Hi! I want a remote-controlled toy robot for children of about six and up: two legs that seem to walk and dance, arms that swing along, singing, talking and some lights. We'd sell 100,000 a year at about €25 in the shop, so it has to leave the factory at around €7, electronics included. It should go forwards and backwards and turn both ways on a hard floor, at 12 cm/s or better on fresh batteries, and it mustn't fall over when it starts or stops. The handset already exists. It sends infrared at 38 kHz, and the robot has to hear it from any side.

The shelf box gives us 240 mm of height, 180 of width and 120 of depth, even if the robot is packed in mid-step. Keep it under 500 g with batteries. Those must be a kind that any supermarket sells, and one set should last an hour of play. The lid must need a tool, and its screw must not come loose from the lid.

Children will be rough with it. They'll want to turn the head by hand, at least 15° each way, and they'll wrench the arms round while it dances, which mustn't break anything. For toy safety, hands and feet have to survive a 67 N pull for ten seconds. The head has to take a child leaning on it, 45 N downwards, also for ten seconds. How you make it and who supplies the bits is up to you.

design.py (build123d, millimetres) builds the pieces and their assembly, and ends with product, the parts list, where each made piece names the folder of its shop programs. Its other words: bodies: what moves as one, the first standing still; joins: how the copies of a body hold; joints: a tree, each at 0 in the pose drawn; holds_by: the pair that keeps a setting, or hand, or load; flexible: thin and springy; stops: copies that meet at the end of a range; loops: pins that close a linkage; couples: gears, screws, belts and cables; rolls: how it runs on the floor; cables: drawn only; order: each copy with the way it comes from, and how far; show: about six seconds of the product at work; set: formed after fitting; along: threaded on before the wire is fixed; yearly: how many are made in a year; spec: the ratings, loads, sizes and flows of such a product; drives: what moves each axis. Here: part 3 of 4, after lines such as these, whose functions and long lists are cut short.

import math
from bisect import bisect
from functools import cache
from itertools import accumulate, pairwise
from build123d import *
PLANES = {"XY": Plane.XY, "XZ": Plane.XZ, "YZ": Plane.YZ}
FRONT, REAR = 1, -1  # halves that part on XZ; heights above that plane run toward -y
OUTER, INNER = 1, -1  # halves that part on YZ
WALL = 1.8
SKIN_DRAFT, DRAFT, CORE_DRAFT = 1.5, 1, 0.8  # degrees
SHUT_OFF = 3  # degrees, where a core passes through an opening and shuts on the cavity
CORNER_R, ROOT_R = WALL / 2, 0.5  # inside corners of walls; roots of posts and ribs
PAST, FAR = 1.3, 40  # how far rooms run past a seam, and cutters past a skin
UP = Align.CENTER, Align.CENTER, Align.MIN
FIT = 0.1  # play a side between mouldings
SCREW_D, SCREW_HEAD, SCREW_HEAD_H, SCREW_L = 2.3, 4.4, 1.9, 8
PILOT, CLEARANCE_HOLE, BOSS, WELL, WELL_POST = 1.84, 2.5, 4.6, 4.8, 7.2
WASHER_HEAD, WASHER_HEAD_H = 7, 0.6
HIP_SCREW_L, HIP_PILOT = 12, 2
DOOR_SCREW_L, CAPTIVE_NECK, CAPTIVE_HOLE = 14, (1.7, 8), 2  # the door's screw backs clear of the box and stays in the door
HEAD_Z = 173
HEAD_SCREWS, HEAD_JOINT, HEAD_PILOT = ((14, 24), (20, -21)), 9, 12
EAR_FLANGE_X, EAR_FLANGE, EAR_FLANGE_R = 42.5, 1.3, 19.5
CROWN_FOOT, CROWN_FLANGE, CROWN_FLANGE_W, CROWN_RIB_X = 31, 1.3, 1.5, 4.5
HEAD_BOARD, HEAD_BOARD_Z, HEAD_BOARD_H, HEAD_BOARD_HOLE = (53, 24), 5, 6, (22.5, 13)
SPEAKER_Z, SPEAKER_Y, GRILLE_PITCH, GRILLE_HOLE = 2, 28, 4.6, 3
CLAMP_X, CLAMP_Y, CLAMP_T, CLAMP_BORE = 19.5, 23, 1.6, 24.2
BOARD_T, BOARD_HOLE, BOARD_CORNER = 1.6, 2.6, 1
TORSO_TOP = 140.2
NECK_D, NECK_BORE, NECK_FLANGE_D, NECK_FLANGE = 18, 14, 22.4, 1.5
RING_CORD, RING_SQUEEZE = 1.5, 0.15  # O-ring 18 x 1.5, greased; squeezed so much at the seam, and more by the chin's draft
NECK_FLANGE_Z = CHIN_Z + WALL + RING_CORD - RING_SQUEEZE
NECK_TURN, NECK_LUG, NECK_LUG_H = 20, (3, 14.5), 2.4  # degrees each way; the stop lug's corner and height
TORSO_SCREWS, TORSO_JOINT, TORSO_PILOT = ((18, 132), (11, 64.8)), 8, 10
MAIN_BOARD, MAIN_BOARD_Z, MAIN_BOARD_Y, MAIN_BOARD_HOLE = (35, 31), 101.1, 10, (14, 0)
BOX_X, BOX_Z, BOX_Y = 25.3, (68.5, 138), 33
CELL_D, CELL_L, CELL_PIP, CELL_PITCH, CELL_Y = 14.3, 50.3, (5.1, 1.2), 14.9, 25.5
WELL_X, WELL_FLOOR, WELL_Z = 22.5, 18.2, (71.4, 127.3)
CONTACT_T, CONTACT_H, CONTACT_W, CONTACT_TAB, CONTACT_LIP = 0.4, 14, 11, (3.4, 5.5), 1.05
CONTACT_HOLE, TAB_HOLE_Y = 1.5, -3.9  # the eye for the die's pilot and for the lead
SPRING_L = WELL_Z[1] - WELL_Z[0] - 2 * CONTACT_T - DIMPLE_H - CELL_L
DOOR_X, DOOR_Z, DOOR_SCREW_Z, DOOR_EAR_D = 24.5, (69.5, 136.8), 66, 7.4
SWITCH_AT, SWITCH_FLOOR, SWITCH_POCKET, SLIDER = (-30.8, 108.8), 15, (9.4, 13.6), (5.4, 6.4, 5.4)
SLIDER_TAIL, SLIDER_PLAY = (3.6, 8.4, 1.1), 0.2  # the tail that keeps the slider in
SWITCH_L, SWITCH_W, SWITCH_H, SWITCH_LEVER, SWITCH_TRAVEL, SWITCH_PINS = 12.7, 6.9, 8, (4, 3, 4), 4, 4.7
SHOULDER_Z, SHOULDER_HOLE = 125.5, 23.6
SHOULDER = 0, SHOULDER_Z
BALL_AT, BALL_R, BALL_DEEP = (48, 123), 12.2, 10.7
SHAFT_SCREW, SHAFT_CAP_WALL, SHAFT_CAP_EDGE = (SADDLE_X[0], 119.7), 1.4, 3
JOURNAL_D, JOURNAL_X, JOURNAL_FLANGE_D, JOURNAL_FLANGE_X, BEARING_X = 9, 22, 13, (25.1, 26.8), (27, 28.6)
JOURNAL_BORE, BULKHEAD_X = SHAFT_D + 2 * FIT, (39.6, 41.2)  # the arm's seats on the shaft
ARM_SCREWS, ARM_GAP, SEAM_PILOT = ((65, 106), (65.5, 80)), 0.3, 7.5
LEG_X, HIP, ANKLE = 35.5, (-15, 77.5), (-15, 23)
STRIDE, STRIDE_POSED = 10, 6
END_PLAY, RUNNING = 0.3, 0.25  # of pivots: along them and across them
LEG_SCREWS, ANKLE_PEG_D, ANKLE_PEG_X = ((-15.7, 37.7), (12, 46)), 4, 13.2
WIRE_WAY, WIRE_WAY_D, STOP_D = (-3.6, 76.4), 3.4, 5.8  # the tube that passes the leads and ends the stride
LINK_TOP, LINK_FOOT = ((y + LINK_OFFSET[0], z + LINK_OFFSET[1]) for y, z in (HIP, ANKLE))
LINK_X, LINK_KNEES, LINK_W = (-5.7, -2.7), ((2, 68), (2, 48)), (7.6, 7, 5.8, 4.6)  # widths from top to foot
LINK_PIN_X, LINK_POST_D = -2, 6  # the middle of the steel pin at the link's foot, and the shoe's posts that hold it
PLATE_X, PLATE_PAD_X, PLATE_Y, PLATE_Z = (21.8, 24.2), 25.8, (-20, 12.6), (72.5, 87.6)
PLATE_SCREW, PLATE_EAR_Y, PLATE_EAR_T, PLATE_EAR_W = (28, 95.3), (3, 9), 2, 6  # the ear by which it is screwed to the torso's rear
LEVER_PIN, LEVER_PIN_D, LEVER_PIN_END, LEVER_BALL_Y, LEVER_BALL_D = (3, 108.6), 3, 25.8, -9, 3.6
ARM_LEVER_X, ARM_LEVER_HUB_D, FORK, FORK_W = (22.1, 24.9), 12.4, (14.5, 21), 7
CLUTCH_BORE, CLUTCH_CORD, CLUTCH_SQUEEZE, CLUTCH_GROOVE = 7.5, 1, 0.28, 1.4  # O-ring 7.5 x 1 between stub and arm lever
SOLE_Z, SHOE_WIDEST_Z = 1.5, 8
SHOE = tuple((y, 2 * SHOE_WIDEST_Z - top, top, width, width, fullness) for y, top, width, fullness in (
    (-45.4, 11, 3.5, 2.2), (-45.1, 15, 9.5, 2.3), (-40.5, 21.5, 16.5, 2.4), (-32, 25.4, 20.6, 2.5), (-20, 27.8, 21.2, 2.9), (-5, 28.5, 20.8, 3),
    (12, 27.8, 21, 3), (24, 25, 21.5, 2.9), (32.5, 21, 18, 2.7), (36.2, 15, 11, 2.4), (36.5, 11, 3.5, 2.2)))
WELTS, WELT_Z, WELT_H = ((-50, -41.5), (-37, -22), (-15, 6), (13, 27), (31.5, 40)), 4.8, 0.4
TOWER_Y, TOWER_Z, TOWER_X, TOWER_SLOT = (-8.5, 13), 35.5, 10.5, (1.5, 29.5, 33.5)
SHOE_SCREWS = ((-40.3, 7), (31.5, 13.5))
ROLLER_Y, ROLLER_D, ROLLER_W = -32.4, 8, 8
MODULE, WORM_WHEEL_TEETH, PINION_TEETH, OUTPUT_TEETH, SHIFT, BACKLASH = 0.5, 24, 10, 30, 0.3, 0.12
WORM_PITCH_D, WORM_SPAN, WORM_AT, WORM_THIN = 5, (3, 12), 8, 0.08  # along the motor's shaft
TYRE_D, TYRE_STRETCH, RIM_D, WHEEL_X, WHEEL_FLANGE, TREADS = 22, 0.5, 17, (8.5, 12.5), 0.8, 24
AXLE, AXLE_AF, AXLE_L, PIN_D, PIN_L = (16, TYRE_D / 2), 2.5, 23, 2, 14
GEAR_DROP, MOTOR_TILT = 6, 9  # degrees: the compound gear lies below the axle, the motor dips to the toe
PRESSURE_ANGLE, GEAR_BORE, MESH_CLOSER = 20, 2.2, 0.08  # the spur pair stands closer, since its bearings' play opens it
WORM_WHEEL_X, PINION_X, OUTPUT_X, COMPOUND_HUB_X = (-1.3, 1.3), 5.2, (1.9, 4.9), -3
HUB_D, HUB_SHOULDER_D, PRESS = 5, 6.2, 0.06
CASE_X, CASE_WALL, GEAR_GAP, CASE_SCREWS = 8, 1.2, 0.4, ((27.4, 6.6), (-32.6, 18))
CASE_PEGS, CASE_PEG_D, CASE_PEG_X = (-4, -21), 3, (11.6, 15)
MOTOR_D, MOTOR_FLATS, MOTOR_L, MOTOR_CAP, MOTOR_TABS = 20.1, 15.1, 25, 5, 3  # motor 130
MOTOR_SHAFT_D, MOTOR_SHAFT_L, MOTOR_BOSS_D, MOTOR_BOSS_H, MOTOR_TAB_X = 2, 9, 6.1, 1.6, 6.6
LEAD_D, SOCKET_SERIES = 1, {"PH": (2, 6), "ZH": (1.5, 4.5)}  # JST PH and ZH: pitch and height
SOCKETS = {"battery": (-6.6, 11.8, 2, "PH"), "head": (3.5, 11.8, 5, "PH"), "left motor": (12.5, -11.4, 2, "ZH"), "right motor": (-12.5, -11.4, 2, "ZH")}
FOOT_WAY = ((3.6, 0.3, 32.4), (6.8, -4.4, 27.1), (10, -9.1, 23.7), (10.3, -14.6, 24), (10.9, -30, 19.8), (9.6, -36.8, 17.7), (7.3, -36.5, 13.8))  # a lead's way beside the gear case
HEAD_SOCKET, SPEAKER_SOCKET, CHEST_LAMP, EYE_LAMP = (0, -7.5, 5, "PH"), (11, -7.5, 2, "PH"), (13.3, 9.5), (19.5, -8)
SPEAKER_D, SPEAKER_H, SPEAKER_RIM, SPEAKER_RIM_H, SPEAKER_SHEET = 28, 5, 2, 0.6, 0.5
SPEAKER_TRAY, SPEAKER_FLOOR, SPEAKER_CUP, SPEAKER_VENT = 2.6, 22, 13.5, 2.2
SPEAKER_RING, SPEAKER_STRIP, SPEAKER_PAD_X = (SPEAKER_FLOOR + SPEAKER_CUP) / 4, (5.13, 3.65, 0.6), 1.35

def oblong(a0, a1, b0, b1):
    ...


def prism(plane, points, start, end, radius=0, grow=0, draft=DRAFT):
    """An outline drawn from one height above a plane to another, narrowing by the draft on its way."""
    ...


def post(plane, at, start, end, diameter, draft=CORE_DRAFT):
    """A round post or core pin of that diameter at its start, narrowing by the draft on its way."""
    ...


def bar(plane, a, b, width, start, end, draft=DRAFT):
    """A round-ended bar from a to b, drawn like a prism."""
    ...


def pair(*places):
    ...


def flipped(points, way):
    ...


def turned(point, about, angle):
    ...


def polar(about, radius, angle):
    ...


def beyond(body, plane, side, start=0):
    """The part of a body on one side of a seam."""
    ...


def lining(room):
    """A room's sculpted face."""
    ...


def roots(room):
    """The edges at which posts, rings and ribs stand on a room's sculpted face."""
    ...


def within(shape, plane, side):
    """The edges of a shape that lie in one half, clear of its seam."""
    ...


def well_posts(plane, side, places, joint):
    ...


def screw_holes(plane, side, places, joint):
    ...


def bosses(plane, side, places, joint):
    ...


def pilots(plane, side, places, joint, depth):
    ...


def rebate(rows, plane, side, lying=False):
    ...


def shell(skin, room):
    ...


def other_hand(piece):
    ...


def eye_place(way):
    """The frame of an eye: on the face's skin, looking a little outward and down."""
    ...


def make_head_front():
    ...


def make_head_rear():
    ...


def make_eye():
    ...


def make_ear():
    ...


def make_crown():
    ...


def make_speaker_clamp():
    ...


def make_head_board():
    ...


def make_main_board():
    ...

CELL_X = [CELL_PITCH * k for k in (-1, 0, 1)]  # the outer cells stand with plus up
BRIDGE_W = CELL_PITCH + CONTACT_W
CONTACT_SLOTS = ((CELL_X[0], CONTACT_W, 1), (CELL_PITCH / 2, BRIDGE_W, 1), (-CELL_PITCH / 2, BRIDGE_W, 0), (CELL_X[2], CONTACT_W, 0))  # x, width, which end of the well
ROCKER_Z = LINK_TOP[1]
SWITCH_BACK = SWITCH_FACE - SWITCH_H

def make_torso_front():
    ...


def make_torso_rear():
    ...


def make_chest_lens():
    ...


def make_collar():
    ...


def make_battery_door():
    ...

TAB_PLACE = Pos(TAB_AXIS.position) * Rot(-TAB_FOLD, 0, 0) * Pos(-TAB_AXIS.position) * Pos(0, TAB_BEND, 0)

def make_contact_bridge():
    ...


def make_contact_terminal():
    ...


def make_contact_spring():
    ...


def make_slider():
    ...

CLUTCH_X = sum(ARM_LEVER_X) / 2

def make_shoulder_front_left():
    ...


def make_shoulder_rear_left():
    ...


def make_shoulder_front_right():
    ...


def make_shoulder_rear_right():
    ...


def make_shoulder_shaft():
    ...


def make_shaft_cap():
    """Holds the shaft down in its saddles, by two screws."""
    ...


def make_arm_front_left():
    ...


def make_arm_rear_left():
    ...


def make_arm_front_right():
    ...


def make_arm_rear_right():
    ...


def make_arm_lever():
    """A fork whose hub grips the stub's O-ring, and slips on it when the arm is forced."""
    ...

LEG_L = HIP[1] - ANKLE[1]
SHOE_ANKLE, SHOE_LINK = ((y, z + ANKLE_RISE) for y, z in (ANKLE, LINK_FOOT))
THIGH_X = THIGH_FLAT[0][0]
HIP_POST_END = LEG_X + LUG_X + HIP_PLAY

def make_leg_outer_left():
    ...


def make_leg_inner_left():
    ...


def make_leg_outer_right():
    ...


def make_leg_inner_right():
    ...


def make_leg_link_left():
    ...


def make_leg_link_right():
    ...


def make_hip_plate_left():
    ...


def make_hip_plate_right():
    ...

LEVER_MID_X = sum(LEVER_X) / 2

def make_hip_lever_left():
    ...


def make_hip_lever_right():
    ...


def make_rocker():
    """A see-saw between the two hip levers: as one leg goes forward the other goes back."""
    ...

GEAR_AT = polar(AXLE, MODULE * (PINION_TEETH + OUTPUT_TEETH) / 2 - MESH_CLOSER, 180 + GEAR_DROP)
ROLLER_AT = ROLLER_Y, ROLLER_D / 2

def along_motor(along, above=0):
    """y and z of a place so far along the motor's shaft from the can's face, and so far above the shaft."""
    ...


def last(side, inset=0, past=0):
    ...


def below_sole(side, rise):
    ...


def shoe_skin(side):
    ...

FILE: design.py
@cache
def shoe_room(side):
    start, pegs = -side * (PAST + 0.1), [along_motor(s) for s in CASE_PEGS]
    with BuildPart() as room:
        add(last(side, WALL, PAST))
        add(below_sole(side, WALL), mode=Mode.SUBTRACT)
        fillet(within(lining(room.part), "YZ", side).filter_by_position(Axis.Z, 0, WELT_Z), CORNER_R)  # along the sole
        if side == OUTER:
            add(rebate(SHOE, "YZ", side, True) - below_sole(side, WALL))
        add(prism("YZ", oblong(TOWER_Y[0] + WALL, TOWER_Y[1] - WALL, FAR / 2 - 1, TOWER_Z + 1), start, side * (TOWER_X - WALL), 0, FIT, SHUT_OFF))
        add(prism("YZ", oblong(TOWER_Y[1] - WALL - 1, TOWER_Y[1] + 0.5, *TOWER_SLOT[1:]), start - side * 0.1, side * TOWER_SLOT[0], 0, FIT, SHUT_OFF))
        windows = ((GEAR_AT[0] - 6.5, AXLE[0] + 9, WHEEL_X[1] + 0.8), (ROLLER_Y - ROLLER_D / 2 - 0.5, ROLLER_Y + ROLLER_D / 2 + 0.5, ROLLER_W / 2 + END_PLAY))
        add([prism("YZ", oblong(a, b, SOLE_Z - 1, SOLE_Z + WALL + 1.3), start, side * width, 0, 0.3, SHUT_OFF) for a, b, width in windows])
        seats = [(ROLLER_AT, ROLLER_W / 2 + END_PLAY, PIN_D + 2.4), (SHOE_ANKLE, ANKLE_PEG_X - END_PLAY - 1.4, ANKLE_PEG_D + 3.2), *((at, CASE_PEG_X[0], CASE_PEG_D + 2.8) for at in pegs)]
        link_post = 0 if side == OUTER else END_PLAY - LINK_X[0]
        seats.append((SHOE_LINK, link_post, LINK_POST_D - 1))
        add([post("YZ", at, side * x, side * FAR, d, -0.6) for at, x, d in seats], mode=Mode.SUBTRACT)
        add((bosses if side == OUTER else well_posts)("YZ", side, SHOE_SCREWS, 0), mode=Mode.SUBTRACT)
        fillet(roots(room.part), ROOT_R)
        add([post("YZ", at, side * (CASE_PEG_X[0] - 0.2), side * (CASE_PEG_X[1] + 1), CASE_PEG_D + FIT, 0.6) for at in pegs])
        add(post("YZ", ROLLER_AT, side * ROLLER_W / 2, side * (PIN_L / 2 + FIT), PIN_D + FIT / 2, 0))
        add(post("YZ", SHOE_LINK, side * link_post, side * FAR, LINK_POST_D, -0.6), mode=Mode.SUBTRACT)  # the link's post gets its full thickness after the roots are rounded
        add(post("YZ", SHOE_LINK, side * (link_post - 0.1), LINK_PIN_X + side * (PIN_L / 2 + FIT), PIN_D + FIT / 2, 0))
        if side == OUTER:
            add(pilots("YZ", side, SHOE_SCREWS, 0, SEAM_PILOT))
    return [room.part, *(screw_holes("YZ", side, SHOE_SCREWS, 0) if side == INNER else [])]


@cache
def make_shoe_outer_left():
    return shell(shoe_skin(OUTER), shoe_room(OUTER))


@cache
def make_shoe_inner_left():
    return shell(shoe_skin(INNER), shoe_room(INNER))


def make_shoe_outer_right():
    return other_hand(make_shoe_outer_left())


def make_shoe_inner_right():
    return other_hand(make_shoe_inner_left())


# ---------------------------------------------------------------- wheel drive
PITCH = math.pi * MODULE
MOTOR_PLANE = Plane((0, *along_motor(0)), x_dir=(1, 0, 0), z_dir=(0, *polar((0, 0), 1, MOTOR_TILT)))

CASE_INSIDE = CASE_X - CASE_WALL
CASE_BOSS_L = SCREW_L - WALL + 0.6


def tip_radius(teeth, shift=0):
    return MODULE * (teeth / 2 + 1 + shift)


def motor_box(start, end, half):
    return [along_motor(*corner) for corner in oblong(start, end, -half, half)]


def motor_barrel(start, end, diameter):
    return Solid.make_cylinder(diameter / 2, end - start, MOTOR_PLANE.offset(start))


def gear_chambers(side, wall, start):
    """The chambers of the motor, the worm and the two gears, larger all round by wall."""
    can = prism("YZ", motor_box(-MOTOR_L - 0.2, 0.2, MOTOR_FLATS / 2 + 0.15), start, side * FAR / 2, 0, wall, CORE_DRAFT) & motor_barrel(-FAR, FAR, MOTOR_D + 2 * (FIT + wall))
    worm = prism("YZ", motor_box(CASE_WALL + 0.2, WORM_SPAN[1] + 1, WORM_PITCH_D / 2 + MODULE + GEAR_GAP + 0.2), start, side * (CASE_INSIDE - 2.6 + wall), 0.8, wall, CORE_DRAFT)
    gears = ((GEAR_AT, tip_radius(WORM_WHEEL_TEETH)), (AXLE, tip_radius(OUTPUT_TEETH, -SHIFT)))
    return [can.solid(), worm, *(post("YZ", at, start, side * (CASE_INSIDE + wall), 2 * (r + GEAR_GAP + wall)) for at, r in gears)]


@cache
def case_skin(side):
    lug = CASE_BOSS_L if side == OUTER else WALL
    roots = AXLE, along_motor(-MOTOR_L, MOTOR_FLATS / 3)
    with BuildPart() as skin:
        add(gear_chambers(side, CASE_WALL, 0))
        add([bar("YZ", root, at, BOSS + 0.2, 0, side * lug) for root, at in zip(roots, CASE_SCREWS)])
        add([post("YZ", along_motor(s), side * (MOTOR_D / 2 - 1), side * CASE_PEG_X[1], CASE_PEG_D + 0.05, 0.6) for s in CASE_PEGS])
    return skin.part


@cache
def case_room(side):
    hub_end = PINION_X if side == OUTER else -COMPOUND_HUB_X
    with BuildPart() as room:
        add(gear_chambers(side, 0, -side))
        add(beyond(motor_barrel(-1, 2 * CASE_WALL, MOTOR_BOSS_D + FIT), "YZ", side, -0.5))  # seat for the motor's nose
        add(prism("YZ", motor_box(-MOTOR_L - CASE_WALL - 0.9, 1 - MOTOR_L, MOTOR_BOSS_D / 2 + 0.1), -side * 0.5, side * MOTOR_D * 0.39, draft=SHUT_OFF))  # window for its tabs
        add(post("YZ", GEAR_AT, side * (hub_end + END_PLAY), side * CASE_X, PIN_D + 2.2, -CORE_DRAFT), mode=Mode.SUBTRACT)
        add([post("YZ", GEAR_AT, side * hub_end, side * (PIN_L / 2 + FIT), PIN_D + FIT / 2, 0), post("YZ", AXLE, 0, side * (CASE_X + 0.1), HUB_D, 0)])
    holes = [post("YZ", at, -0.2, CASE_BOSS_L + 0.1, PILOT, 0.6) for at in CASE_SCREWS] if side == OUTER else screw_holes("YZ", side, CASE_SCREWS, 0)
    return [room.part, *holes]


def make_gear_case():
    return shell(case_skin(OUTER), case_room(OUTER))


def make_gear_cover():
    return shell(case_skin(INNER), case_room(INNER))


def gear_profile(teeth, shift=0):
    """An involute gear's section, with a tooth on the x axis."""
    angle, pitch = math.radians(PRESSURE_ANGLE), MODULE * teeth / 2
    base, tip, root = pitch * math.cos(angle), tip_radius(teeth, shift), pitch - MODULE * (1.25 - shift)
    half = (PITCH / 2 + 2 * shift * MODULE * math.tan(angle) - BACKLASH / 2) / (2 * pitch) + math.tan(angle) - angle
    flank = [(r, math.degrees(half - math.tan(math.acos(base / r)) + math.acos(base / r))) for r in (base, (2 * base + tip) / 3, tip)]
    with BuildSketch() as profile:
        with BuildLine():
            for k in range(teeth):
                at = k * 360 / teeth
                up, down = ([polar((0, 0), r, at + way * a) for r, a in ((root, flank[0][1]), *flank)] for way in (-1, 1))
                for points in (up, down):
                    Line(*points[:2])
                    ThreePointArc(*points[1:])
                Line(up[-1], down[-1])
                Line(down[0], turned(up[0], (0, 0), 360 / teeth))
        make_face()
    return profile.sketch


def make_worm():
    length, tip, root = WORM_SPAN[1] - WORM_SPAN[0], WORM_PITCH_D / 2 + MODULE, WORM_PITCH_D / 2 - 1.25 * MODULE
    gap = [(r, (PITCH / 2 + WORM_THIN) / 2 + (r - WORM_PITCH_D / 2) * math.tan(math.radians(PRESSURE_ANGLE))) for r in (root, tip + 0.05)]
    with BuildPart() as turn:
        with BuildSketch(Plane.XZ):
            Polygon(*gap, *((r, -z) for r, z in reversed(gap)), align=None)
        sweep(path=Wire([Edge.make_helix(PITCH, PITCH, WORM_PITCH_D / 2)]), is_frenet=True)
    with BuildPart() as worm:
        Cylinder(tip, length, rotation=(0, 0, 45), align=UP)
        for k in range(-1, math.ceil(length / PITCH) + 1):
            add(turn.part.translate((0, 0, k * PITCH)), mode=Mode.SUBTRACT)
        Hole((MOTOR_SHAFT_D - PRESS) / 2)
    return worm.part


def make_compound_gear():
    with BuildPart() as gear:
        with BuildSketch(Plane.XY.offset(WORM_WHEEL_X[0])):
            add(gear_profile(WORM_WHEEL_TEETH))
        extrude(amount=WORM_WHEEL_X[1] - WORM_WHEEL_X[0])
        with BuildSketch(Plane.XY.offset(WORM_WHEEL_X[1])):
            add(gear_profile(PINION_TEETH, SHIFT))
        extrude(amount=PINION_X - WORM_WHEEL_X[1])
        add(post("XY", (0, 0), WORM_WHEEL_X[0], COMPOUND_HUB_X, GEAR_BORE + 2))
        Hole(GEAR_BORE / 2)
    return gear.part


def hexagon_bore(reach):
    with BuildPart() as bore:
        with BuildSketch():
            RegularPolygon((AXLE_AF - PRESS) / 2, 6, major_radius=False)
        extrude(amount=reach, both=True)
    return bore.part


def make_output_gear():
    shoulder, end = CASE_INSIDE - END_PLAY, CASE_X + END_PLAY
    with BuildPart() as gear:
        with BuildSketch(Plane.XY.offset(OUTPUT_X[0])):
            add(gear_profile(OUTPUT_TEETH, -SHIFT))
        extrude(amount=OUTPUT_X[1] - OUTPUT_X[0])
        add([post("XY", (0, 0), OUTPUT_X[1], shoulder, HUB_SHOULDER_D), post("XY", (0, 0), OUTPUT_X[0], -shoulder, HUB_SHOULDER_D, 0.6)])
        Cylinder((HUB_D - RUNNING) / 2, 2 * end)
        chamfer(gear.edges().group_by(Axis.Z)[0] + gear.edges().group_by(Axis.Z)[-1], 0.3)
        add([hexagon_bore(FAR), post("XY", (0, 0), OUTPUT_X[0], -end, AXLE_AF / math.cos(math.pi / 6) + 0.02, -0.55)], mode=Mode.SUBTRACT)
    return gear.part


def make_axle():
    with BuildPart() as axle:
        with BuildSketch():
            RegularPolygon(AXLE_AF / 2, 6, major_radius=False)
        extrude(amount=AXLE_L / 2, both=True)
    return axle.part


def make_pin():
    with BuildPart() as pin:
        Cylinder(PIN_D / 2, PIN_L)
    return pin.part


WHEEL_W = WHEEL_X[1] - WHEEL_X[0]


def make_wheel():
    r, hub, web = RIM_D / 2, HUB_SHOULDER_D / 2, 1.4
    with BuildPart() as wheel:
        with BuildSketch(Plane.XZ):
            Polygon((0, 0), (r + 1, 0), (r + 1, WHEEL_FLANGE), (r, WHEEL_FLANGE), (r, WHEEL_W - 0.3), (r - 0.3, WHEEL_W), (r - 1.2, WHEEL_W), (r - 1.4, web), (hub, web), (hub - 0.2, WHEEL_W), (0, WHEEL_W), align=None)
        revolve(axis=Axis.Z)
        add([hexagon_bore(AXLE_L / 2 - WHEEL_X[0] + FIT), post("XY", (0, 0), 0, 0.5, AXLE_AF + 0.8, 45)], mode=Mode.SUBTRACT)  # blind, so that the axle can't creep out
    return wheel.part


def make_tyre():
    with BuildPart() as tyre:
        with BuildSketch():
            Circle(TYRE_D / 2)
            Circle(RIM_D / 2 - TYRE_STRETCH / 2, mode=Mode.SUBTRACT)
            with PolarLocations(TYRE_D / 2, TREADS, 180 / TREADS):
                Circle(0.45, mode=Mode.SUBTRACT)
        extrude(amount=WHEEL_W - WHEEL_FLANGE - 0.2)
    return tyre.part


def make_toe_roller():
    r, half = ROLLER_D / 2, ROLLER_W / 2
    with BuildPart() as roller:
        with BuildSketch(Plane.XZ):  # crowned, so that it skids round when the robot turns
            with BuildLine():
                ThreePointArc((r - 0.6, -half), (r, 0), (r - 0.6, half))
                Polyline((r - 0.6, half), (0, half), (0, -half), (r - 0.6, -half))
            make_face()
        revolve(axis=Axis.Z)
        Hole(GEAR_BORE / 2)
    return roller.part


# ---------------------------------------------------------------- bought parts
TOP = Align.CENTER, Align.CENTER, Align.MAX


def tapping_screw(length, washer=0):
    """A pan head with a cross recess, on a washer flange if it has one."""
    r, head, tip = SCREW_D / 2, SCREW_HEAD / 2, 0.8 * SCREW_D
    with BuildPart() as screw:
        with BuildSketch(Plane.XZ):
            with BuildLine():
                Polyline((head - 0.75, SCREW_HEAD_H), (0, SCREW_HEAD_H), (0, -length), (0.25, -length), (r, tip - length), (r, 0), (head, 0), (head, SCREW_HEAD_H - 0.8))
                TangentArc((head, SCREW_HEAD_H - 0.8), (head - 0.75, SCREW_HEAD_H), tangent=(0, 1))
            make_face()
        revolve(axis=Axis.Z)
        if washer:
            Cylinder(washer / 2, WASHER_HEAD_H, align=UP)
        with BuildSketch(Plane.XZ, Plane.YZ):
            Polygon((-1.25, SCREW_HEAD_H), (-0.4, 0.7), (0.4, 0.7), (1.25, SCREW_HEAD_H), align=None)
        extrude(amount=0.27, both=True, mode=Mode.SUBTRACT)
    return screw.part


def make_screw():
    return tapping_screw(SCREW_L)


def make_hip_screw():
    return tapping_screw(HIP_SCREW_L, WASHER_HEAD)


def make_door_screw():
    with BuildPart() as screw:
        add(tapping_screw(DOOR_SCREW_L))
        with BuildSketch():  # the plain neck, which turns freely in the door
            Circle(SCREW_D)
            Circle(CAPTIVE_NECK[0] / 2, mode=Mode.SUBTRACT)
        extrude(amount=-CAPTIVE_NECK[1], mode=Mode.SUBTRACT)
    return screw.part


def make_cell():
    with BuildPart() as cell:
        Cylinder(CELL_D / 2, CELL_L - CELL_PIP[1], align=UP)
        chamfer(cell.edges().filter_by(GeomType.CIRCLE), 0.4)
        Cylinder(CELL_PIP[0] / 2, CELL_L, align=UP)
    return cell.part


def make_neck_ring():
    with BuildPart() as ring:
        Torus((NECK_D + RING_CORD) / 2, RING_CORD / 2)
    return ring.part


def make_arm_ring():
    with BuildPart() as ring:
        Torus((CLUTCH_BORE + CLUTCH_CORD) / 2, CLUTCH_CORD / 2)
    return ring.part


def make_motor():
    with BuildPart() as motor:
        for less, start, length in ((0, 0, MOTOR_L - MOTOR_CAP), (1, MOTOR_CAP - MOTOR_L, MOTOR_CAP)):  # the can, then its plastic end cap
            with BuildSketch(Plane.XY.offset(start)):
                Circle((MOTOR_D - less) / 2)
                Rectangle(MOTOR_D + 1, MOTOR_FLATS - less, mode=Mode.INTERSECT)
            extrude(amount=-length)
        fillet(motor.faces().sort_by(Axis.Z)[-1].edges(), 0.9)
        Cylinder(MOTOR_BOSS_D / 2, MOTOR_BOSS_H, align=UP)
        Cylinder(MOTOR_SHAFT_D / 2 + 0.02, 2 * MOTOR_BOSS_H + 2, mode=Mode.SUBTRACT)
        with Locations((0, 0, -MOTOR_L)):
            Cylinder(MOTOR_BOSS_D / 2, MOTOR_TABS / 2, align=TOP)
            with Locations(*pair((MOTOR_TAB_X, 0))):
                Box(0.4, 2, MOTOR_TABS, align=TOP)
    return motor.part


def make_motor_shaft():
    with BuildPart() as shaft:
        with Locations((0, 0, MOTOR_SHAFT_L)):
            Cylinder(MOTOR_SHAFT_D / 2, MOTOR_SHAFT_L + MOTOR_BOSS_H + 0.9, align=TOP)
        chamfer(shaft.edges().group_by(Axis.Z)[-1], 0.2)
    return shaft.part


def make_speaker_basket():
    mouth, floor, rim, low = SPEAKER_D / 2 - SPEAKER_RIM - 0.8, SPEAKER_FLOOR / 2, -SPEAKER_RIM_H, -SPEAKER_TRAY
    with BuildPart() as basket:
        with BuildSketch(Plane.XZ):
            Polygon((0, low), (floor, low), (mouth, rim), (SPEAKER_D / 2, rim), (SPEAKER_D / 2, rim - SPEAKER_SHEET), (mouth + 0.5, rim - SPEAKER_SHEET),
                    (floor + 0.4, low - SPEAKER_SHEET), (0, low - SPEAKER_SHEET), align=None)
        revolve(axis=Axis.Z)
        with PolarLocations(SPEAKER_RING, 6):
            Hole(SPEAKER_VENT / 2)
        with Locations((0, 0, -SPEAKER_H)):  # the magnet in its cup
            Cylinder(SPEAKER_CUP / 2, SPEAKER_H - SPEAKER_TRAY, align=UP)
        fillet(basket.edges().group_by(Axis.Z)[0], 0.5)
    return basket.part


def make_speaker_cone():
    edge, coil, roll, skin = SPEAKER_D / 2 - SPEAKER_RIM, SPEAKER_CUP * 0.36, 0.07 * SPEAKER_D, 0.25
    with BuildPart() as cone:
        with BuildSketch(Plane.XZ):
            with BuildLine():
                ends = []
                for high, low in ((up - SPEAKER_RIM_H, up + 0.6 - SPEAKER_TRAY) for up in (0, skin)):
                    Line((edge - 0.02, high), (edge - 0.8, high))
                    ThreePointArc((edge - 0.8, high), (edge - 0.8 - roll / 2, high + 0.1 * roll), (edge - 0.8 - roll, high))
                    Line((edge - 0.8 - roll, high), (coil, low))
                    ThreePointArc((coil, low), (coil / 2, low + 0.19 * coil), (0, low + 0.25 * coil))
                    ends.append(((edge - 0.02, high), (0, low + 0.25 * coil)))
                for under, over in zip(*ends):
                    Line(under, over)
            make_face()
        revolve(axis=Axis.Z)
    return cone.part


def make_speaker_gasket():
    with BuildPart() as gasket:
        Cylinder(SPEAKER_D / 2, SPEAKER_RIM_H, align=TOP)
        Hole(SPEAKER_D / 2 - SPEAKER_RIM)
    return gasket.part


def make_speaker_terminals():
    with BuildPart() as terminals:
        with Locations((0, -SPEAKER_RING, -SPEAKER_TRAY - SPEAKER_SHEET)):
            Box(*SPEAKER_STRIP, align=TOP)
            with Locations((0, 0, -SPEAKER_STRIP[2])), Locations(*pair((SPEAKER_PAD_X, 0))):
                Cylinder(1.08, 0.2, align=TOP)
    return terminals.part


def make_switch():
    with BuildPart() as body:
        Box(SWITCH_L - 0.4, SWITCH_W - 0.4, SWITCH_H, align=UP)
        with Locations((0, 0, SWITCH_H)):
            Box(SWITCH_L, SWITCH_W, SWITCH_H - 0.8, align=TOP)
            Box(SWITCH_LEVER[0] + SWITCH_TRAVEL + 0.2, SWITCH_LEVER[1] + 0.2, 1, align=TOP, mode=Mode.SUBTRACT)
        with Locations((0, 0, -1.2)), GridLocations(SWITCH_PINS, 0, 3, 1):
            Box(1.2, 0.4, 4)
    return body.part


def make_switch_lever():
    with BuildPart() as lever:
        with Locations((-SWITCH_TRAVEL / 2, 0, SWITCH_H + SWITCH_LEVER[2])):
            Box(*SWITCH_LEVER[:2], SWITCH_LEVER[2] + 0.95, align=TOP)
    return lever.part


# ---------------------------------------------------------------- places
LEFT, RIGHT = 1, -1
HANDS = LEFT, RIGHT
HOME = Location()
HEAD_PLACE = Pos(0, 0, HEAD_Z)
HEAD_BOARD_PLACE = Plane((0, -HEAD_BOARD_H, HEAD_Z + HEAD_BOARD_Z), x_dir=(-1, 0, 0), z_dir=(0, 1, 0)).location  # its sockets face the open back
MAIN_BOARD_PLACE = Pos(0, MAIN_BOARD_Y, MAIN_BOARD_Z) * Plane.XZ.location
SPEAKER_PLACE = Pos(0, SPEAKER_Y, HEAD_Z + SPEAKER_Z) * Rot(-90, 0, 180)
SWITCH_PLACE = Plane((SWITCH_AT[0], SWITCH_BACK, SWITCH_AT[1]), x_dir=(0, 0, 1), z_dir=(0, 1, 0)).location
ROCKER_TILT = math.degrees(math.atan((turned((LEVER_BALL_Y, ROCKER_Z), LINK_TOP, STRIDE_POSED)[1] - ROCKER_Z) / LEVER_MID_X))
WORM_SPIN = 90 - 360 * (WORM_AT - WORM_SPAN[0] + MODULE * WORM_WHEEL_TEETH / 2 * math.radians(MOTOR_TILT - GEAR_DROP)) / PITCH


def swing(about, hand):
    return Pos(0, *about) * Rot(hand * STRIDE_POSED, 0, 0) * Pos(0, -about[0], -about[1])


def leg_place(hand, about=HIP):
    return Pos(hand * LEG_X, 0, 0) * swing(about, hand)


def shoe_place(hand):
    return Pos(hand * LEG_X, LEG_L * math.sin(math.radians(hand * STRIDE_POSED)), 0)


def across(at, x=0, spin=0, way=1):
    """The place of a piece whose own axis runs across the robot."""
    return Plane.YZ.location * Pos(*at, x) * Rot(90 - 90 * way, 0, spin)


def lever_pin(hand, stride=None):
    return turned(LEVER_PIN, LINK_TOP, hand * STRIDE_POSED if stride is None else stride)


def fork_angle(pin):
    return math.degrees(math.atan2(pin[0], SHOULDER_Z - pin[1]))


def driven(plane, side, places, height):
    """The places of screws that enter from one side and bear at that height."""
    return [Plane(PLANES[plane].from_local_coords((*at, height)), z_dir=PLANES[plane].z_dir * side).location for at in places]


def contact_place(x, end):
    return Pos(x, WELL_FLOOR, WELL_Z[end]) * Rot(0, 180 * end, 0)


def cell_place(x, start):
    """Measured from the contact at the cell's minus end."""
    return Pos(x, CELL_Y, WELL_Z[0] + CONTACT_T + start) if x else Pos(x, CELL_Y, WELL_Z[1] - CONTACT_T - start) * Rot(180, 0, 0)


if __name__ == "__main__":
    screw, hip_screw, pin, arm_ring = make_screw(), make_hip_screw(), make_pin(), make_arm_ring()
    eye, ear, cell, spring, arm_lever = make_eye(), make_ear(), make_cell(), make_contact_spring(), make_arm_lever()
    bridge, terminal, case, cover, motor, shaft = make_contact_bridge(), make_contact_terminal(), make_gear_case(), make_gear_cover(), make_motor(), make_motor_shaft()
    worm, compound, output, axle, wheel, tyre, roller = make_worm(), make_compound_gear(), make_output_gear(), make_axle(), make_wheel(), make_tyre(), make_toe_roller()
    assembly = Compound(children=[
        HOME * make_torso_rear(),  # Torso rear-1
        HOME * make_torso_front(),  # Torso front-1
        HOME * make_chest_lens(),  # Chest lens-1
        HOME * make_collar(),  # Collar-1
        Pos(0, 0, NECK_FLANGE_Z - (RING_CORD - RING_SQUEEZE) / 2) * make_neck_ring(),  # Neck ring-1
        *[place * screw for place in driven("XZ", REAR, pair(*TORSO_SCREWS), TORSO_JOINT - WALL)],  # Torso screw
        MAIN_BOARD_PLACE * make_main_board(),  # Main board-1
        *[MAIN_BOARD_PLACE * Pos(*at, BOARD_T) * screw for at in pair(MAIN_BOARD_HOLE)],  # Main board screw
        SWITCH_PLACE * make_switch(),  # Switch-1
        SWITCH_PLACE * make_switch_lever(),  # Switch lever-1
        SWITCH_PLACE * Pos(-SWITCH_TRAVEL / 2, 0, SWITCH_H + SLIDER_PLAY) * make_slider(),  # Slider-1
        *[contact_place(x, end) * terminal for x, width, end in CONTACT_SLOTS if width == CONTACT_W],  # Contact terminal
        *[contact_place(x, end) * bridge for x, width, end in CONTACT_SLOTS if width == BRIDGE_W],  # Contact bridge
        *[cell_place(x, 0) * spring for x in CELL_X],  # Contact spring
        *[cell_place(x, SPRING_L) * cell for x in CELL_X],  # Cell
        HOME * make_battery_door(),  # Battery door-1
        driven("XZ", REAR, [(0, DOOR_SCREW_Z)], -BOX_Y - WALL)[0] * make_door_screw(),  # Door screw-1
        HEAD_PLACE * make_head_front(),  # Head front-1
        HEAD_PLACE * make_head_rear(),  # Head rear-1
        *[HEAD_PLACE * eye_place(hand).location * eye for hand in HANDS],  # Eye
        *[HEAD_PLACE * across((0, 0), hand * EAR_FLANGE_X, way=hand) * ear for hand in HANDS],  # Ear
        HEAD_PLACE * Pos(0, 0, CROWN_FOOT) * make_crown(),  # Crown-1
        *[HEAD_PLACE * place * screw for place in driven("XZ", REAR, pair(*HEAD_SCREWS), HEAD_JOINT - WALL)],  # Head screw
        HEAD_BOARD_PLACE * make_head_board(),  # Head board-1
        *[HEAD_PLACE * place * screw for place in driven("XZ", REAR, pair(HEAD_BOARD_HOLE), HEAD_BOARD_H - BOARD_T)],  # Head board screw
        SPEAKER_PLACE * make_speaker_basket(),  # Speaker basket-1
        SPEAKER_PLACE * make_speaker_cone(),  # Speaker cone-1
        SPEAKER_PLACE * make_speaker_gasket(),  # Speaker gasket-1
        SPEAKER_PLACE * make_speaker_terminals(),  # Speaker terminals-1
        SPEAKER_PLACE * Pos(0, 0, CLAMP_Y - SPEAKER_Y) * make_speaker_clamp(),  # Speaker clamp-1
        *[HEAD_PLACE * place * screw for place in driven("XZ", FRONT, pair((CLAMP_X, SPEAKER_Z)), CLAMP_T - CLAMP_Y)],  # Speaker screw
        across(SHOULDER) * make_shoulder_shaft(),  # Shoulder shaft-1
        Pos(0, *SHOULDER) * Plane.XZ.location * make_shaft_cap(),  # Shaft cap-1
        *[place * screw for place in driven("XZ", FRONT, pair(SHAFT_SCREW), WALL)],  # Shaft screw
        HOME * make_shoulder_front_left(),  # Shoulder front left-1
        HOME * make_shoulder_rear_left(),  # Shoulder rear left-1
        HOME * make_shoulder_front_right(),  # Shoulder front right-1
        HOME * make_shoulder_rear_right(),  # Shoulder rear right-1
        *[place * screw for place in driven("XZ", REAR, pair(BALL_AT), -WALL)],  # Shoulder screw
        HOME * make_arm_front_left(),  # Arm front left-1
        HOME * make_arm_rear_left(),  # Arm rear left-1
        HOME * make_arm_front_right(),  # Arm front right-1
        HOME * make_arm_rear_right(),  # Arm rear right-1
        *[place * screw for hand in HANDS for place in driven("XZ", REAR, flipped(ARM_SCREWS, hand), -WALL)],  # Arm screw
        *[across(SHOULDER, min(hand * x for x in ARM_LEVER_X), fork_angle(lever_pin(hand))) * arm_lever for hand in HANDS],  # Arm lever
        *[across(SHOULDER, hand * CLUTCH_X) * arm_ring for hand in HANDS],  # Arm ring
        HOME * make_hip_plate_left(),  # Hip plate left-1
        HOME * make_hip_plate_right(),  # Hip plate right-1
        *[place * screw for place in driven("XZ", FRONT, pair(PLATE_SCREW), PLATE_EAR_T - PLATE_EAR_Y[1])],  # Hip plate screw
        *[across(HIP, hand * HIP_POST_END, way=hand) * hip_screw for hand in HANDS],  # Hip screw
        swing(LINK_TOP, LEFT) * make_hip_lever_left(),  # Hip lever left-1
        swing(LINK_TOP, RIGHT) * make_hip_lever_right(),  # Hip lever right-1
        Pos(0, LEVER_BALL_Y, ROCKER_Z) * Rot(90, 0, ROCKER_TILT) * make_rocker(),  # Rocker-1
        leg_place(LEFT, LINK_TOP) * make_leg_link_left(),  # Leg link left-1
        leg_place(RIGHT, LINK_TOP) * make_leg_link_right(),  # Leg link right-1
        leg_place(LEFT) * make_leg_outer_left(),  # Leg outer left-1
        leg_place(LEFT) * make_leg_inner_left(),  # Leg inner left-1
        leg_place(RIGHT) * make_leg_outer_right(),  # Leg outer right-1
        leg_place(RIGHT) * make_leg_inner_right(),  # Leg inner right-1
        *[leg_place(hand) * place * screw for hand in HANDS for place in driven("YZ", -hand, LEG_SCREWS, -hand * WALL)],  # Leg screw
        shoe_place(LEFT) * make_shoe_outer_left(),  # Shoe outer left-1
        shoe_place(LEFT) * make_shoe_inner_left(),  # Shoe inner left-1
        shoe_place(RIGHT) * make_shoe_outer_right(),  # Shoe outer right-1
        shoe_place(RIGHT) * make_shoe_inner_right(),  # Shoe inner right-1
        *[shoe_place(hand) * place * screw for hand in HANDS for place in driven("YZ", -hand, SHOE_SCREWS, -hand * WALL)],  # Shoe screw
        *[shoe_place(hand) * case for hand in HANDS],  # Gear case
        *[shoe_place(hand) * cover for hand in HANDS],  # Gear cover
        *[shoe_place(hand) * place * screw for hand in HANDS for place in driven("YZ", INNER, CASE_SCREWS, -WALL)],  # Gear case screw
        *[shoe_place(hand) * MOTOR_PLANE.location * motor for hand in HANDS],  # Motor
        *[shoe_place(hand) * MOTOR_PLANE.location * shaft for hand in HANDS],  # Motor shaft
        *[shoe_place(hand) * MOTOR_PLANE.location * Pos(0, 0, WORM_SPAN[0]) * Rot(0, 0, WORM_SPIN) * worm for hand in HANDS],  # Worm
        *[shoe_place(hand) * across(GEAR_AT, spin=GEAR_DROP) * compound for hand in HANDS],  # Compound gear
        *[shoe_place(hand) * across(at, hand * x) * pin for hand in HANDS for at, x in ((GEAR_AT, 0), (ROLLER_AT, 0), (SHOE_LINK, LINK_PIN_X))],  # Pin
        *[shoe_place(hand) * across(AXLE) * output for hand in HANDS],  # Output gear
        *[shoe_place(hand) * across(AXLE) * axle for hand in HANDS],  # Axle
        *[shoe_place(hand) * across(AXLE, way * WHEEL_X[0], way=way) * wheel for hand in HANDS for way in (1, -1)],  # Wheel
        *[shoe_place(hand) * across(AXLE, way * (WHEEL_X[0] + WHEEL_FLANGE), way=way) * tyre for hand in HANDS for way in (1, -1)],  # Tyre
        *[shoe_place(hand) * across(ROLLER_AT) * roller for hand in HANDS],  # Toe roller
    ])


# ---------------------------------------------------------------- product
WHITE, MINT, BLUE, NATURAL = "white plastic", "#4fdcb9 plastic", "#0b45b5 translucent plastic", "#eeeadb plastic"
WORD = {LEFT: "left", RIGHT: "right"}
NUMBER = {LEFT: 1, RIGHT: 2}
X, Y, Z = [1, 0, 0], [0, 1, 0], [0, 0, 1]
BEHIND, AHEAD = [0, 1, 0], [0, -1, 0]
TOY_PULL, HEAD_PUSH = 67, 45  # N: the tension test of ASTM F963, and a child leaning on the head
MOTOR = "small brushed DC motor 130, 6 V, 12500 rpm"
SPEAKER = "small loudspeaker 28 x 5, 8 ohm, 0.5 W"
SPEAKER_PARTS = [f"Speaker {part}-1" for part in ("basket", "cone", "gasket", "terminals")]
SWITCH = "slide switch SPDT, 12.7 x 6.9, 4 mm travel, lever 4"


def made(material, finish, *names):
    return {name: {"folder": name.lower().replace(" ", "_"), "material": material, "finish": finish} for name in names}


def handed(*names):
    return [f"{name} {WORD[hand]}" for name in names for hand in HANDS]


def copies(name, count, first=1):
    return [f"{name}-{k}" for k in range(first, first + count)]


def own(hand, *names):
    """One side's copies of its handed pieces."""
    return [f"{name} {WORD[hand]}-1" for name in names]


def shared(hand, name, count=1):
    """One side's copies of a piece that both sides use."""
    return copies(name, count, (NUMBER[hand] - 1) * count + 1)


def xyz(place, *point):
    return [round(v, 3) for v in (place * Pos(*point)).position]


def put(names, way=None, travel=None, **more):
    return {"put": names, **({"from": list(way), "travel": travel} if way else {}), **more}


def group(name, *steps):
    return {"group": name, "steps": list(steps)}


def hinge(name, on, moves, at, axis=X, **more):
    return {"name": name, "type": "hinge", "on": on, "moves": moves, "at": list(at), "axis": axis, **more}


def limb_bodies(hand):
    pins = shared(hand, "Pin", 3)
    bodies = {
        "arm": own(hand, "Shoulder front", "Shoulder rear", "Arm front", "Arm rear") + shared(hand, "Shoulder screw") + shared(hand, "Arm screw", 2) + shared(hand, "Arm lever") + shared(hand, "Arm ring"),
        "leg": own(hand, "Leg outer", "Leg inner") + shared(hand, "Leg screw", 2),
        "link": own(hand, "Leg link", "Hip lever"),
        "shoe": own(hand, "Shoe outer", "Shoe inner") + shared(hand, "Shoe screw", 2) + shared(hand, "Gear case") + shared(hand, "Gear cover") + shared(hand, "Gear case screw", 2) + shared(hand, "Motor") + pins,
        "worm": shared(hand, "Motor shaft") + shared(hand, "Worm"),
        "compound gear": shared(hand, "Compound gear"),
        "wheels": shared(hand, "Output gear") + shared(hand, "Axle") + shared(hand, "Wheel", 2) + shared(hand, "Tyre", 2),
        "roller": shared(hand, "Toe roller"),
    }
    return {f"{WORD[hand]} {name}": members for name, members in bodies.items()}


def limb_joins(hand):
    (axle,), (ring,), wheels = shared(hand, "Axle"), shared(hand, "Arm ring"), shared(hand, "Wheel", 2)
    pairs = [own(hand, "Hip lever", "Leg link"), shared(hand, "Worm") + shared(hand, "Motor shaft")]
    pairs += [[ring, seat] for seat in shared(hand, "Arm lever") + own(hand, "Shoulder front")]  # a clutch, which slips at about 100 N mm
    pairs += [*([axle, hub] for hub in shared(hand, "Output gear") + wheels), *zip(shared(hand, "Tyre", 2), wheels)]
    return [[*two, "press"] for two in pairs]


def limb_joints(hand):
    w, shoe = WORD[hand], shoe_place(hand)
    stride = sorted(way * STRIDE - hand * STRIDE_POSED for way in (1, -1))
    arm = sorted(fork_angle(lever_pin(hand, way * STRIDE)) - fork_angle(lever_pin(hand)) for way in (1, -1))
    return [
        hinge(f"{w} hip", "torso", f"{w} leg", (hand * LEG_X, *HIP), range=stride, holds_by="load"),  # the wheels' thrust swings the leg, and tyres and worm hold it
        hinge(f"{w} ankle", f"{w} leg", f"{w} shoe", xyz(shoe, 0, *SHOE_ANKLE), range=sorted(-a for a in stride)),
        hinge(f"{w} link", "torso", f"{w} link", (hand * PLATE_X[1], *LINK_TOP), range=stride),
        hinge(f"{w} shoulder", "torso", f"{w} arm", (hand * (JOURNAL_X + BULKHEAD_X[1]) / 2, *SHOULDER), range=arm),
        hinge(f"{w} wheels", f"{w} shoe", f"{w} wheels", xyz(shoe, 0, *AXLE)),
        hinge(f"{w} compound gear", f"{w} shoe", f"{w} compound gear", xyz(shoe, 0, *GEAR_AT)),
        hinge(f"{w} motor", f"{w} shoe", f"{w} worm", xyz(shoe, 0, *along_motor(0)), list(MOTOR_PLANE.z_dir)),
        hinge(f"{w} roller", f"{w} shoe", f"{w} roller", xyz(shoe, 0, *ROLLER_AT)),
    ]


def limb_loops(hand):
    w, pin, ball = WORD[hand], lever_pin(hand), turned((LEVER_BALL_Y, ROCKER_Z), LINK_TOP, hand * STRIDE_POSED)
    ball_way = Vector(hand * (LINK_TOP[0] - LEVER_BALL_Y), LEVER_MID_X, 0).rotate(Axis.Y, -ROCKER_TILT).normalized()  # in the rocker's fork
    return [
        {"between": [f"{w} link", f"{w} shoe"], "at": xyz(shoe_place(hand), hand * LINK_X[1], *SHOE_LINK), "axis": X},
        {"between": [f"{w} arm", f"{w} link"], "type": "slot", "at": [hand * sum(ARM_LEVER_X) / 2, *pin], "axis": X, "along": [0, *polar((0, 0), 1, fork_angle(pin) - 90)]},
        {"between": ["rocker", f"{w} link"], "type": "slot", "at": [hand * LEVER_MID_X, *ball], "axis": Y, "along": list(ball_way)},
    ]


def gear_couples(hand):
    w, (worm,), (compound,), (output,) = WORD[hand], shared(hand, "Worm"), shared(hand, "Compound gear"), shared(hand, "Output gear")
    return [
        {"follows": f"{w} compound gear", "drive": f"{w} wheels", "ratio": -OUTPUT_TEETH / PINION_TEETH, "between": [compound, output]},
        {"follows": f"{w} motor", "drive": f"{w} compound gear", "ratio": WORM_WHEEL_TEETH, "between": [worm, compound]},
    ]

def leg_steps(hand):
    w, out, inward, left, right = WORD[hand], [hand, 0, 0], [-hand, 0, 0], X, [-1, 0, 0]
    (gear_pin, roller_pin, link_pin), wheels, tyres = shared(hand, "Pin", 3), shared(hand, "Wheel", 2), shared(hand, "Tyre", 2)
    return [
        group(f"{w} motor", put(shared(hand, "Motor") + shared(hand, "Motor shaft")), put(shared(hand, "Worm"), MOTOR_PLANE.z_dir, 10)),
        *(group(f"{w} wheel {k + 1}", put([wheels[k]]), put([tyres[k]], way, 6)) for k, way in enumerate((left, right))),
        group(f"{w} drive", put(shared(hand, "Gear case")), put([gear_pin], right, 20), put(shared(hand, "Output gear"), right, 20), put(shared(hand, "Compound gear"), right, 20),
              put([f"@{w} motor"], right, 25), put(shared(hand, "Gear cover"), right, 20), put(shared(hand, "Gear case screw", 2), right, 20), put(shared(hand, "Axle"), left, 30),
              put([f"@{w} wheel 1"], left, 10), put([f"@{w} wheel 2"], right, 10)),
        group(f"{w} foot", put(own(hand, "Shoe inner")), put([roller_pin], out, 20), put(shared(hand, "Toe roller"), out, 20), put([f"@{w} drive"], out, 30), put([link_pin], out, 20), put(own(hand, "Leg link"), out, 20),
              put(own(hand, "Shoe outer"), out, 25), put(shared(hand, "Shoe screw", 2), inward, 30)),
        group(f"{w} leg", put([f"@{w} foot"]), put(own(hand, "Leg inner"), inward, 30), put(own(hand, "Leg outer"), out, 30), put(shared(hand, "Leg screw", 2), inward, 35),
              put(own(hand, "Hip plate"), inward, 25), put(shared(hand, "Hip screw"), out, 25)),  # the plug comes out through the thigh's slot, and the leads go into the plate's slit
    ]


def arm_steps(hand):
    return group(f"{WORD[hand]} arm", put(own(hand, "Arm front")), put(own(hand, "Arm rear"), BEHIND, 15), put(shared(hand, "Arm screw", 2), BEHIND, 25), put(own(hand, "Shoulder front"), AHEAD, 20),
                 put(own(hand, "Shoulder rear"), BEHIND, 20), put(shared(hand, "Shoulder screw"), BEHIND, 25), put(shared(hand, "Arm ring"), [-hand, 0, 0], 5),
                 put(shared(hand, "Arm lever"), [-hand, 0, 0], 10))


SPRING_SEATS = "Contact bridge-2", "Contact bridge-1", "Contact terminal-2"


def lead(colour, start, *way, end):
    """A stranded lead. Its ends are (body, point, direction), and the stations between are (body, point)."""
    points = [Vector(station[1]) for station in (start, *way, end)]
    headings = [start[2], *((b - a).normalized() + (c - b).normalized() for a, b, c in zip(points, points[1:], points[2:])), end[2]]
    through = [[station[0], [round(v, 2) for v in at], [round(v, 3) for v in Vector(heading).normalized()]] for station, at, heading in zip((start, *way, end), points, headings)]
    return {"d": LEAD_D, "finish": f"{colour} plastic", "through": through}


def socket_pin(board, place, pin, way=1):
    x, y, pins, series = place
    pitch, height = SOCKET_SERIES[series]
    return xyz(board, x + way * (pin - (pins - 1) / 2) * pitch, y, BOARD_T + height)


def main_pin(name, pin, heading=AHEAD):
    return "torso", socket_pin(MAIN_BOARD_PLACE, SOCKETS[name], pin), heading


def on(body, *points, place=HOME):
    return [(body, xyz(place, *point)) for point in points]


def supply_leads():
    plus, minus = (xyz(contact_place(x, end) * TAB_PLACE, 0, TAB_HOLE_Y + 1, 0) for x, end in ((CELL_X[0], 1), (CELL_X[2], 0)))
    common, live = (xyz(SWITCH_PLACE, x, 0, -3.2) for x in (0, SWITCH_PINS))
    return [
        lead("red", ("torso", plus, AHEAD), *on("torso", (-14.9, 9, 124), (-15, 2, 120.5), (-17.5, -9, 117.5), (-24, -12.5, 111.5), (-30, -6, 109)), end=("torso", common, BEHIND)),
        lead("red", ("torso", live, AHEAD), *on("torso", (-29, -6, 114), (-22, -9, 113.5), (-13, -8, 113), (-8.2, -3, 112.9)), end=main_pin("battery", 0, BEHIND)),
        lead("black", ("torso", minus, AHEAD), *on("torso", (13, 8, 76), (8, 1, 85), (3, -4, 97), (-3.5, -7, 108), (-5.6, -3, 112.5)), end=main_pin("battery", 1, BEHIND)),
    ]


def motor_lead(hand, pin):
    """Through the hip plate's tube close to the hip's axis, down the leg into the shoe's tower, and along the motor to its tab."""
    w, way, start = WORD[hand], 2 * pin - 1, main_pin(f"{WORD[hand]} motor", pin)
    x, y, z, shoe = start[1][0], WIRE_WAY[0] - way * hand * 0.55, WIRE_WAY[1], shoe_place(hand)
    pelvis = on("torso", (x, -1.8, 88.2), (x, y, 82), (hand * 17, y, z + 0.3), (hand * PLATE_X[0], y, z), (hand * (LEG_X + THIGH_X + WALL), y, z))
    leg = on(f"{w} leg", (way * 0.7, y - 0.5, z - 5.5), (way, -6, 58), (way * 2, -5, 45), place=leg_place(hand))
    foot = on(f"{w} shoe", *((way * a, b, c) for a, b, c in FOOT_WAY), place=shoe)
    tab = xyz(shoe, way * MOTOR_TAB_X, *along_motor(-MOTOR_L - MOTOR_TABS))
    return lead(("blue", "white")[pin], start, *pelvis, *leg, *foot, end=(f"{w} shoe", tab, MOTOR_PLANE.z_dir))


def head_lead(pin):
    """In front of the shoulder shaft and up the neck, with slack for plugging it into the open face."""
    plug = socket_pin(HEAD_BOARD_PLACE, HEAD_SOCKET, pin, -1)
    start, x = main_pin("head", pin), plug[0]
    chest = on("torso", (start[1][0], -4, 114), (x + 2, -7.5, 121), (x + 0.5, -6, 130), (x, -2, 138))
    head = on("head", (x, -1, 147), (x, 6, 152), (x, 12, 158), (x, 12, 166), (x, 7, 170.3))
    return lead(("red", "black", "green", "yellow", "white")[pin], start, *chest, *head, end=("head", plug, AHEAD))


def speaker_lead(pin):
    """Looped, so that it is plugged in while the back of the head is held off."""
    way, plug = 2 * pin - 1, socket_pin(HEAD_BOARD_PLACE, SPEAKER_SOCKET, pin, -1)
    pad = xyz(SPEAKER_PLACE, way * SPEAKER_PAD_X, -SPEAKER_RING, -SPEAKER_TRAY - SPEAKER_SHEET - SPEAKER_STRIP[2] - 0.2)
    loop = [(x, 15 - way * 0.6, z) for x, z in (polar((0, 177), 14 - way * 0.6, angle) for angle in (170, 120, 70, 20, -30))]
    return lead("white", ("head", plug, BEHIND), *on("head", (plug[0], 8, 172), *loop, (pad[0] + 3, 18, 165.5 + way * 0.6)), end=("head", pad, BEHIND))


product = {
    "name": "Dancing, singing toy robot",
    "yearly": 100000,
    "pieces": {
        **made("ABS", WHITE, "Head front", "Head rear", "Torso front", "Torso rear", "Battery door", "Speaker clamp", "Shaft cap", *handed("Arm front", "Arm rear", "Leg outer", "Leg inner")),
        **made("PA6-GF30", WHITE, *handed("Hip plate")),
        **made("acetal (POM)", MINT, *handed("Leg link")),
        **made("PA6-GF30", MINT, *handed("Shoulder front", "Shoulder rear")),
        **made("PC", MINT, "Collar"),
        **made("ABS", MINT, "Slider", *handed("Shoe outer", "Shoe inner")),
        **made("PC", BLUE, "Eye", "Ear", "Crown", "Chest lens"),
        **made("acetal (POM)", NATURAL, "Arm lever", "Rocker", "Worm", "Output gear", "Wheel", "Toe roller", *handed("Hip lever")),
        **made("PA6", NATURAL, "Compound gear", "Gear case", "Gear cover"),
        **made("TPE", "black rubber", "Tyre"),
        **made("free-cutting steel 11SMnPb30", "nickel", "Axle", "Pin", "Shoulder shaft"),
        **made("spring steel", "nickel", "Contact spring"),
        **{name: {**entry, "set": True} for name, entry in made("brass C260", "nickel", "Contact bridge", "Contact terminal").items()},
        **made("FR4", "green", "Main board", "Head board"),
        **{f"{name} screw": {"bought": "TAPPING 2.3x8"} for name in ("Torso", "Main board", "Head", "Head board", "Speaker", "Shaft", "Shoulder", "Arm", "Hip plate", "Leg", "Shoe", "Gear case")},
        "Hip screw": {"bought": "tapping screw 2.3 x 12, washer head 7", "material": "steel", "finish": "nickel", "grams": 0.6,
                      "threads": [{"male": True, "d": SCREW_D, "pitch": -1, "from": [0, 0, 0], "to": [0, 0, -HIP_SCREW_L]}]},
        "Door screw": {"bought": "captive tapping screw 2.3 x 14, pan head", "material": "steel", "finish": "nickel", "grams": 0.5,
                       "threads": [{"male": True, "d": SCREW_D, "pitch": -1, "from": [0, 0, -CAPTIVE_NECK[1]], "to": [0, 0, -DOOR_SCREW_L]}]},
        "Cell": {"bought": "CELL AA", "grams": 23},
        "Neck ring": {"bought": "ORING 18x1.5"},
        "Arm ring": {"bought": "ORING 7.5x1"},
        "Motor": {"bought": MOTOR, "material": "steel", "finish": "zinc steel", "grams": 16.6},
        "Motor shaft": {"bought": MOTOR, "material": "steel", "finish": "steel", "grams": 0.3},
        "Speaker basket": {"bought": SPEAKER, "material": "zinc steel", "finish": "zinc steel", "grams": 5.2},
        "Speaker cone": {"bought": SPEAKER, "material": "paper or polyester film", "finish": "black", "grams": 0.16, "flexible": True},
        "Speaker gasket": {"bought": SPEAKER, "material": "grey board", "finish": "grey", "grams": 0.08},
        "Speaker terminals": {"bought": SPEAKER, "material": "epoxy board with solder pads", "finish": "green", "grams": 0.03},
        "Switch": {"bought": SWITCH, "material": "zinc steel", "finish": "zinc steel", "grams": 1.54},
        "Switch lever": {"bought": SWITCH, "material": "pom", "finish": "black plastic", "grams": 0.3},
    },
    "bodies": {
        "torso": ["Torso rear-1"],
        "head": ["Head front-1", "Head rear-1", "Crown-1", "Head board-1", *SPEAKER_PARTS, "Speaker clamp-1", *copies("Eye", 2), *copies("Ear", 2), *copies("Head screw", 4), *copies("Head board screw", 2), *copies("Speaker screw", 2)],
        "rocker": ["Rocker-1"],
        "slider": ["Switch lever-1", "Slider-1"],
        **limb_bodies(LEFT),
        **limb_bodies(RIGHT),
    },
    "joins": [
        *([eye, "Head front-1", "glue"] for eye in copies("Eye", 2)),
        *([name, "Torso front-1", "glue"] for name in ("Chest lens-1", "Collar-1")),
        *([name, "Torso rear-1", "stake"] for name in copies("Contact bridge", 2) + copies("Contact terminal", 2)),
        ["Switch-1", "Torso rear-1", "press"],  # a post of the torso's front backs it
        ["Slider-1", "Switch lever-1", "press"],
        *([spring, seat, "solder"] for spring, seat in zip(copies("Contact spring", 3), SPRING_SEATS)),
        *limb_joins(LEFT),
        *limb_joins(RIGHT),
    ],
    "joints": [
        hinge("neck", "torso", "head", (0, 0, TORSO_TOP), Z, range=[-NECK_TURN, NECK_TURN], holds_by=["Neck ring-1", "Head front-1"]),
        *limb_joints(LEFT),
        *limb_joints(RIGHT),
        hinge("rocker", "torso", "rocker", (0, LEVER_BALL_Y, ROCKER_Z), Y),
        {"name": "switch", "type": "slide", "on": "torso", "moves": "slider", "at": xyz(SWITCH_PLACE, 0, 0, SWITCH_H), "axis": Z, "range": [0, SWITCH_TRAVEL], "holds_by": ["Switch-1", "Switch lever-1"]},
    ],
    "stops": [
        *({"joint": "neck", "at": way * NECK_TURN, "between": ["Head rear-1", "Collar-1"]} for way in (1, -1)),
        *({"joint": f"{WORD[hand]} hip", "at": way * STRIDE - hand * STRIDE_POSED, "between": own(hand, "Leg inner", "Hip plate")} for hand in HANDS for way in (1, -1)),
        *({"joint": "switch", "at": end, "between": ["Switch lever-1", "Switch-1"]} for end in (0, SWITCH_TRAVEL)),
    ],
    "loops": limb_loops(LEFT) + limb_loops(RIGHT),
    "couples": gear_couples(LEFT) + gear_couples(RIGHT),
    # At 4.5 V a motor gives 9400 rpm free, and 1.3 mN m at the controller's limit of 0.35 A. Through 72:1 at 38% that is 125 rpm and 144 mm/s on the level, and 34 mN m at most.
    "drives": [{"joint": f"{WORD[hand]} wheels", "by": shared(hand, "Motor") + shared(hand, "Motor shaft"), "rated": 0.015, "peak": 0.03, "speed": 750} for hand in HANDS],
    "rolls": {"along": AHEAD, "wheels": [[f"{WORD[hand]} {joint}", shared(hand, name, count)[0]] for hand in HANDS for joint, name, count in (("wheels", "Tyre", 2), ("roller", "Toe roller", 1))]},
    # One rail: 4.5 V from three AA cells, 0.75 A running and 1 A with both motors stalled, through the slide switch (3 A), socket J1, polarity guard Q10 and a resettable fuse.
    # The switch is the only stop, and cuts everything. There are no brakes or encoders.
    # The hand-held remote and the controller's songs and routines are left out
    # Motors: H-bridges of 4 A transistors, Q2 to Q5 and socket J2 for the right, Q6 to Q9 and J3 for the left; each gate has its own pin, for dead time. Two leads a motor, 0.23 A running.
    # The controller reads the shunts R13 and R14, holds a motor to 0.35 A (0.7 W when stalled), and switches it off after a second at that limit.
    # The controller ramps each start and each stop over 0.2 s by PWM: 0.7 m/s2, where the toes would lift at 1.3.
    # Eye lamps, infrared receiver and speaker (transistor Q1): five leads from J4 to the head board, and two from there to the speaker.
    # The motors' leads end in JST ZH plugs (1 A), and all others in JST PH plugs (2 A).
    "cables": [*supply_leads(), *(motor_lead(hand, pin) for hand in HANDS for pin in range(2)), *(head_lead(pin) for pin in range(5)), *(speaker_lead(pin) for pin in range(2))],
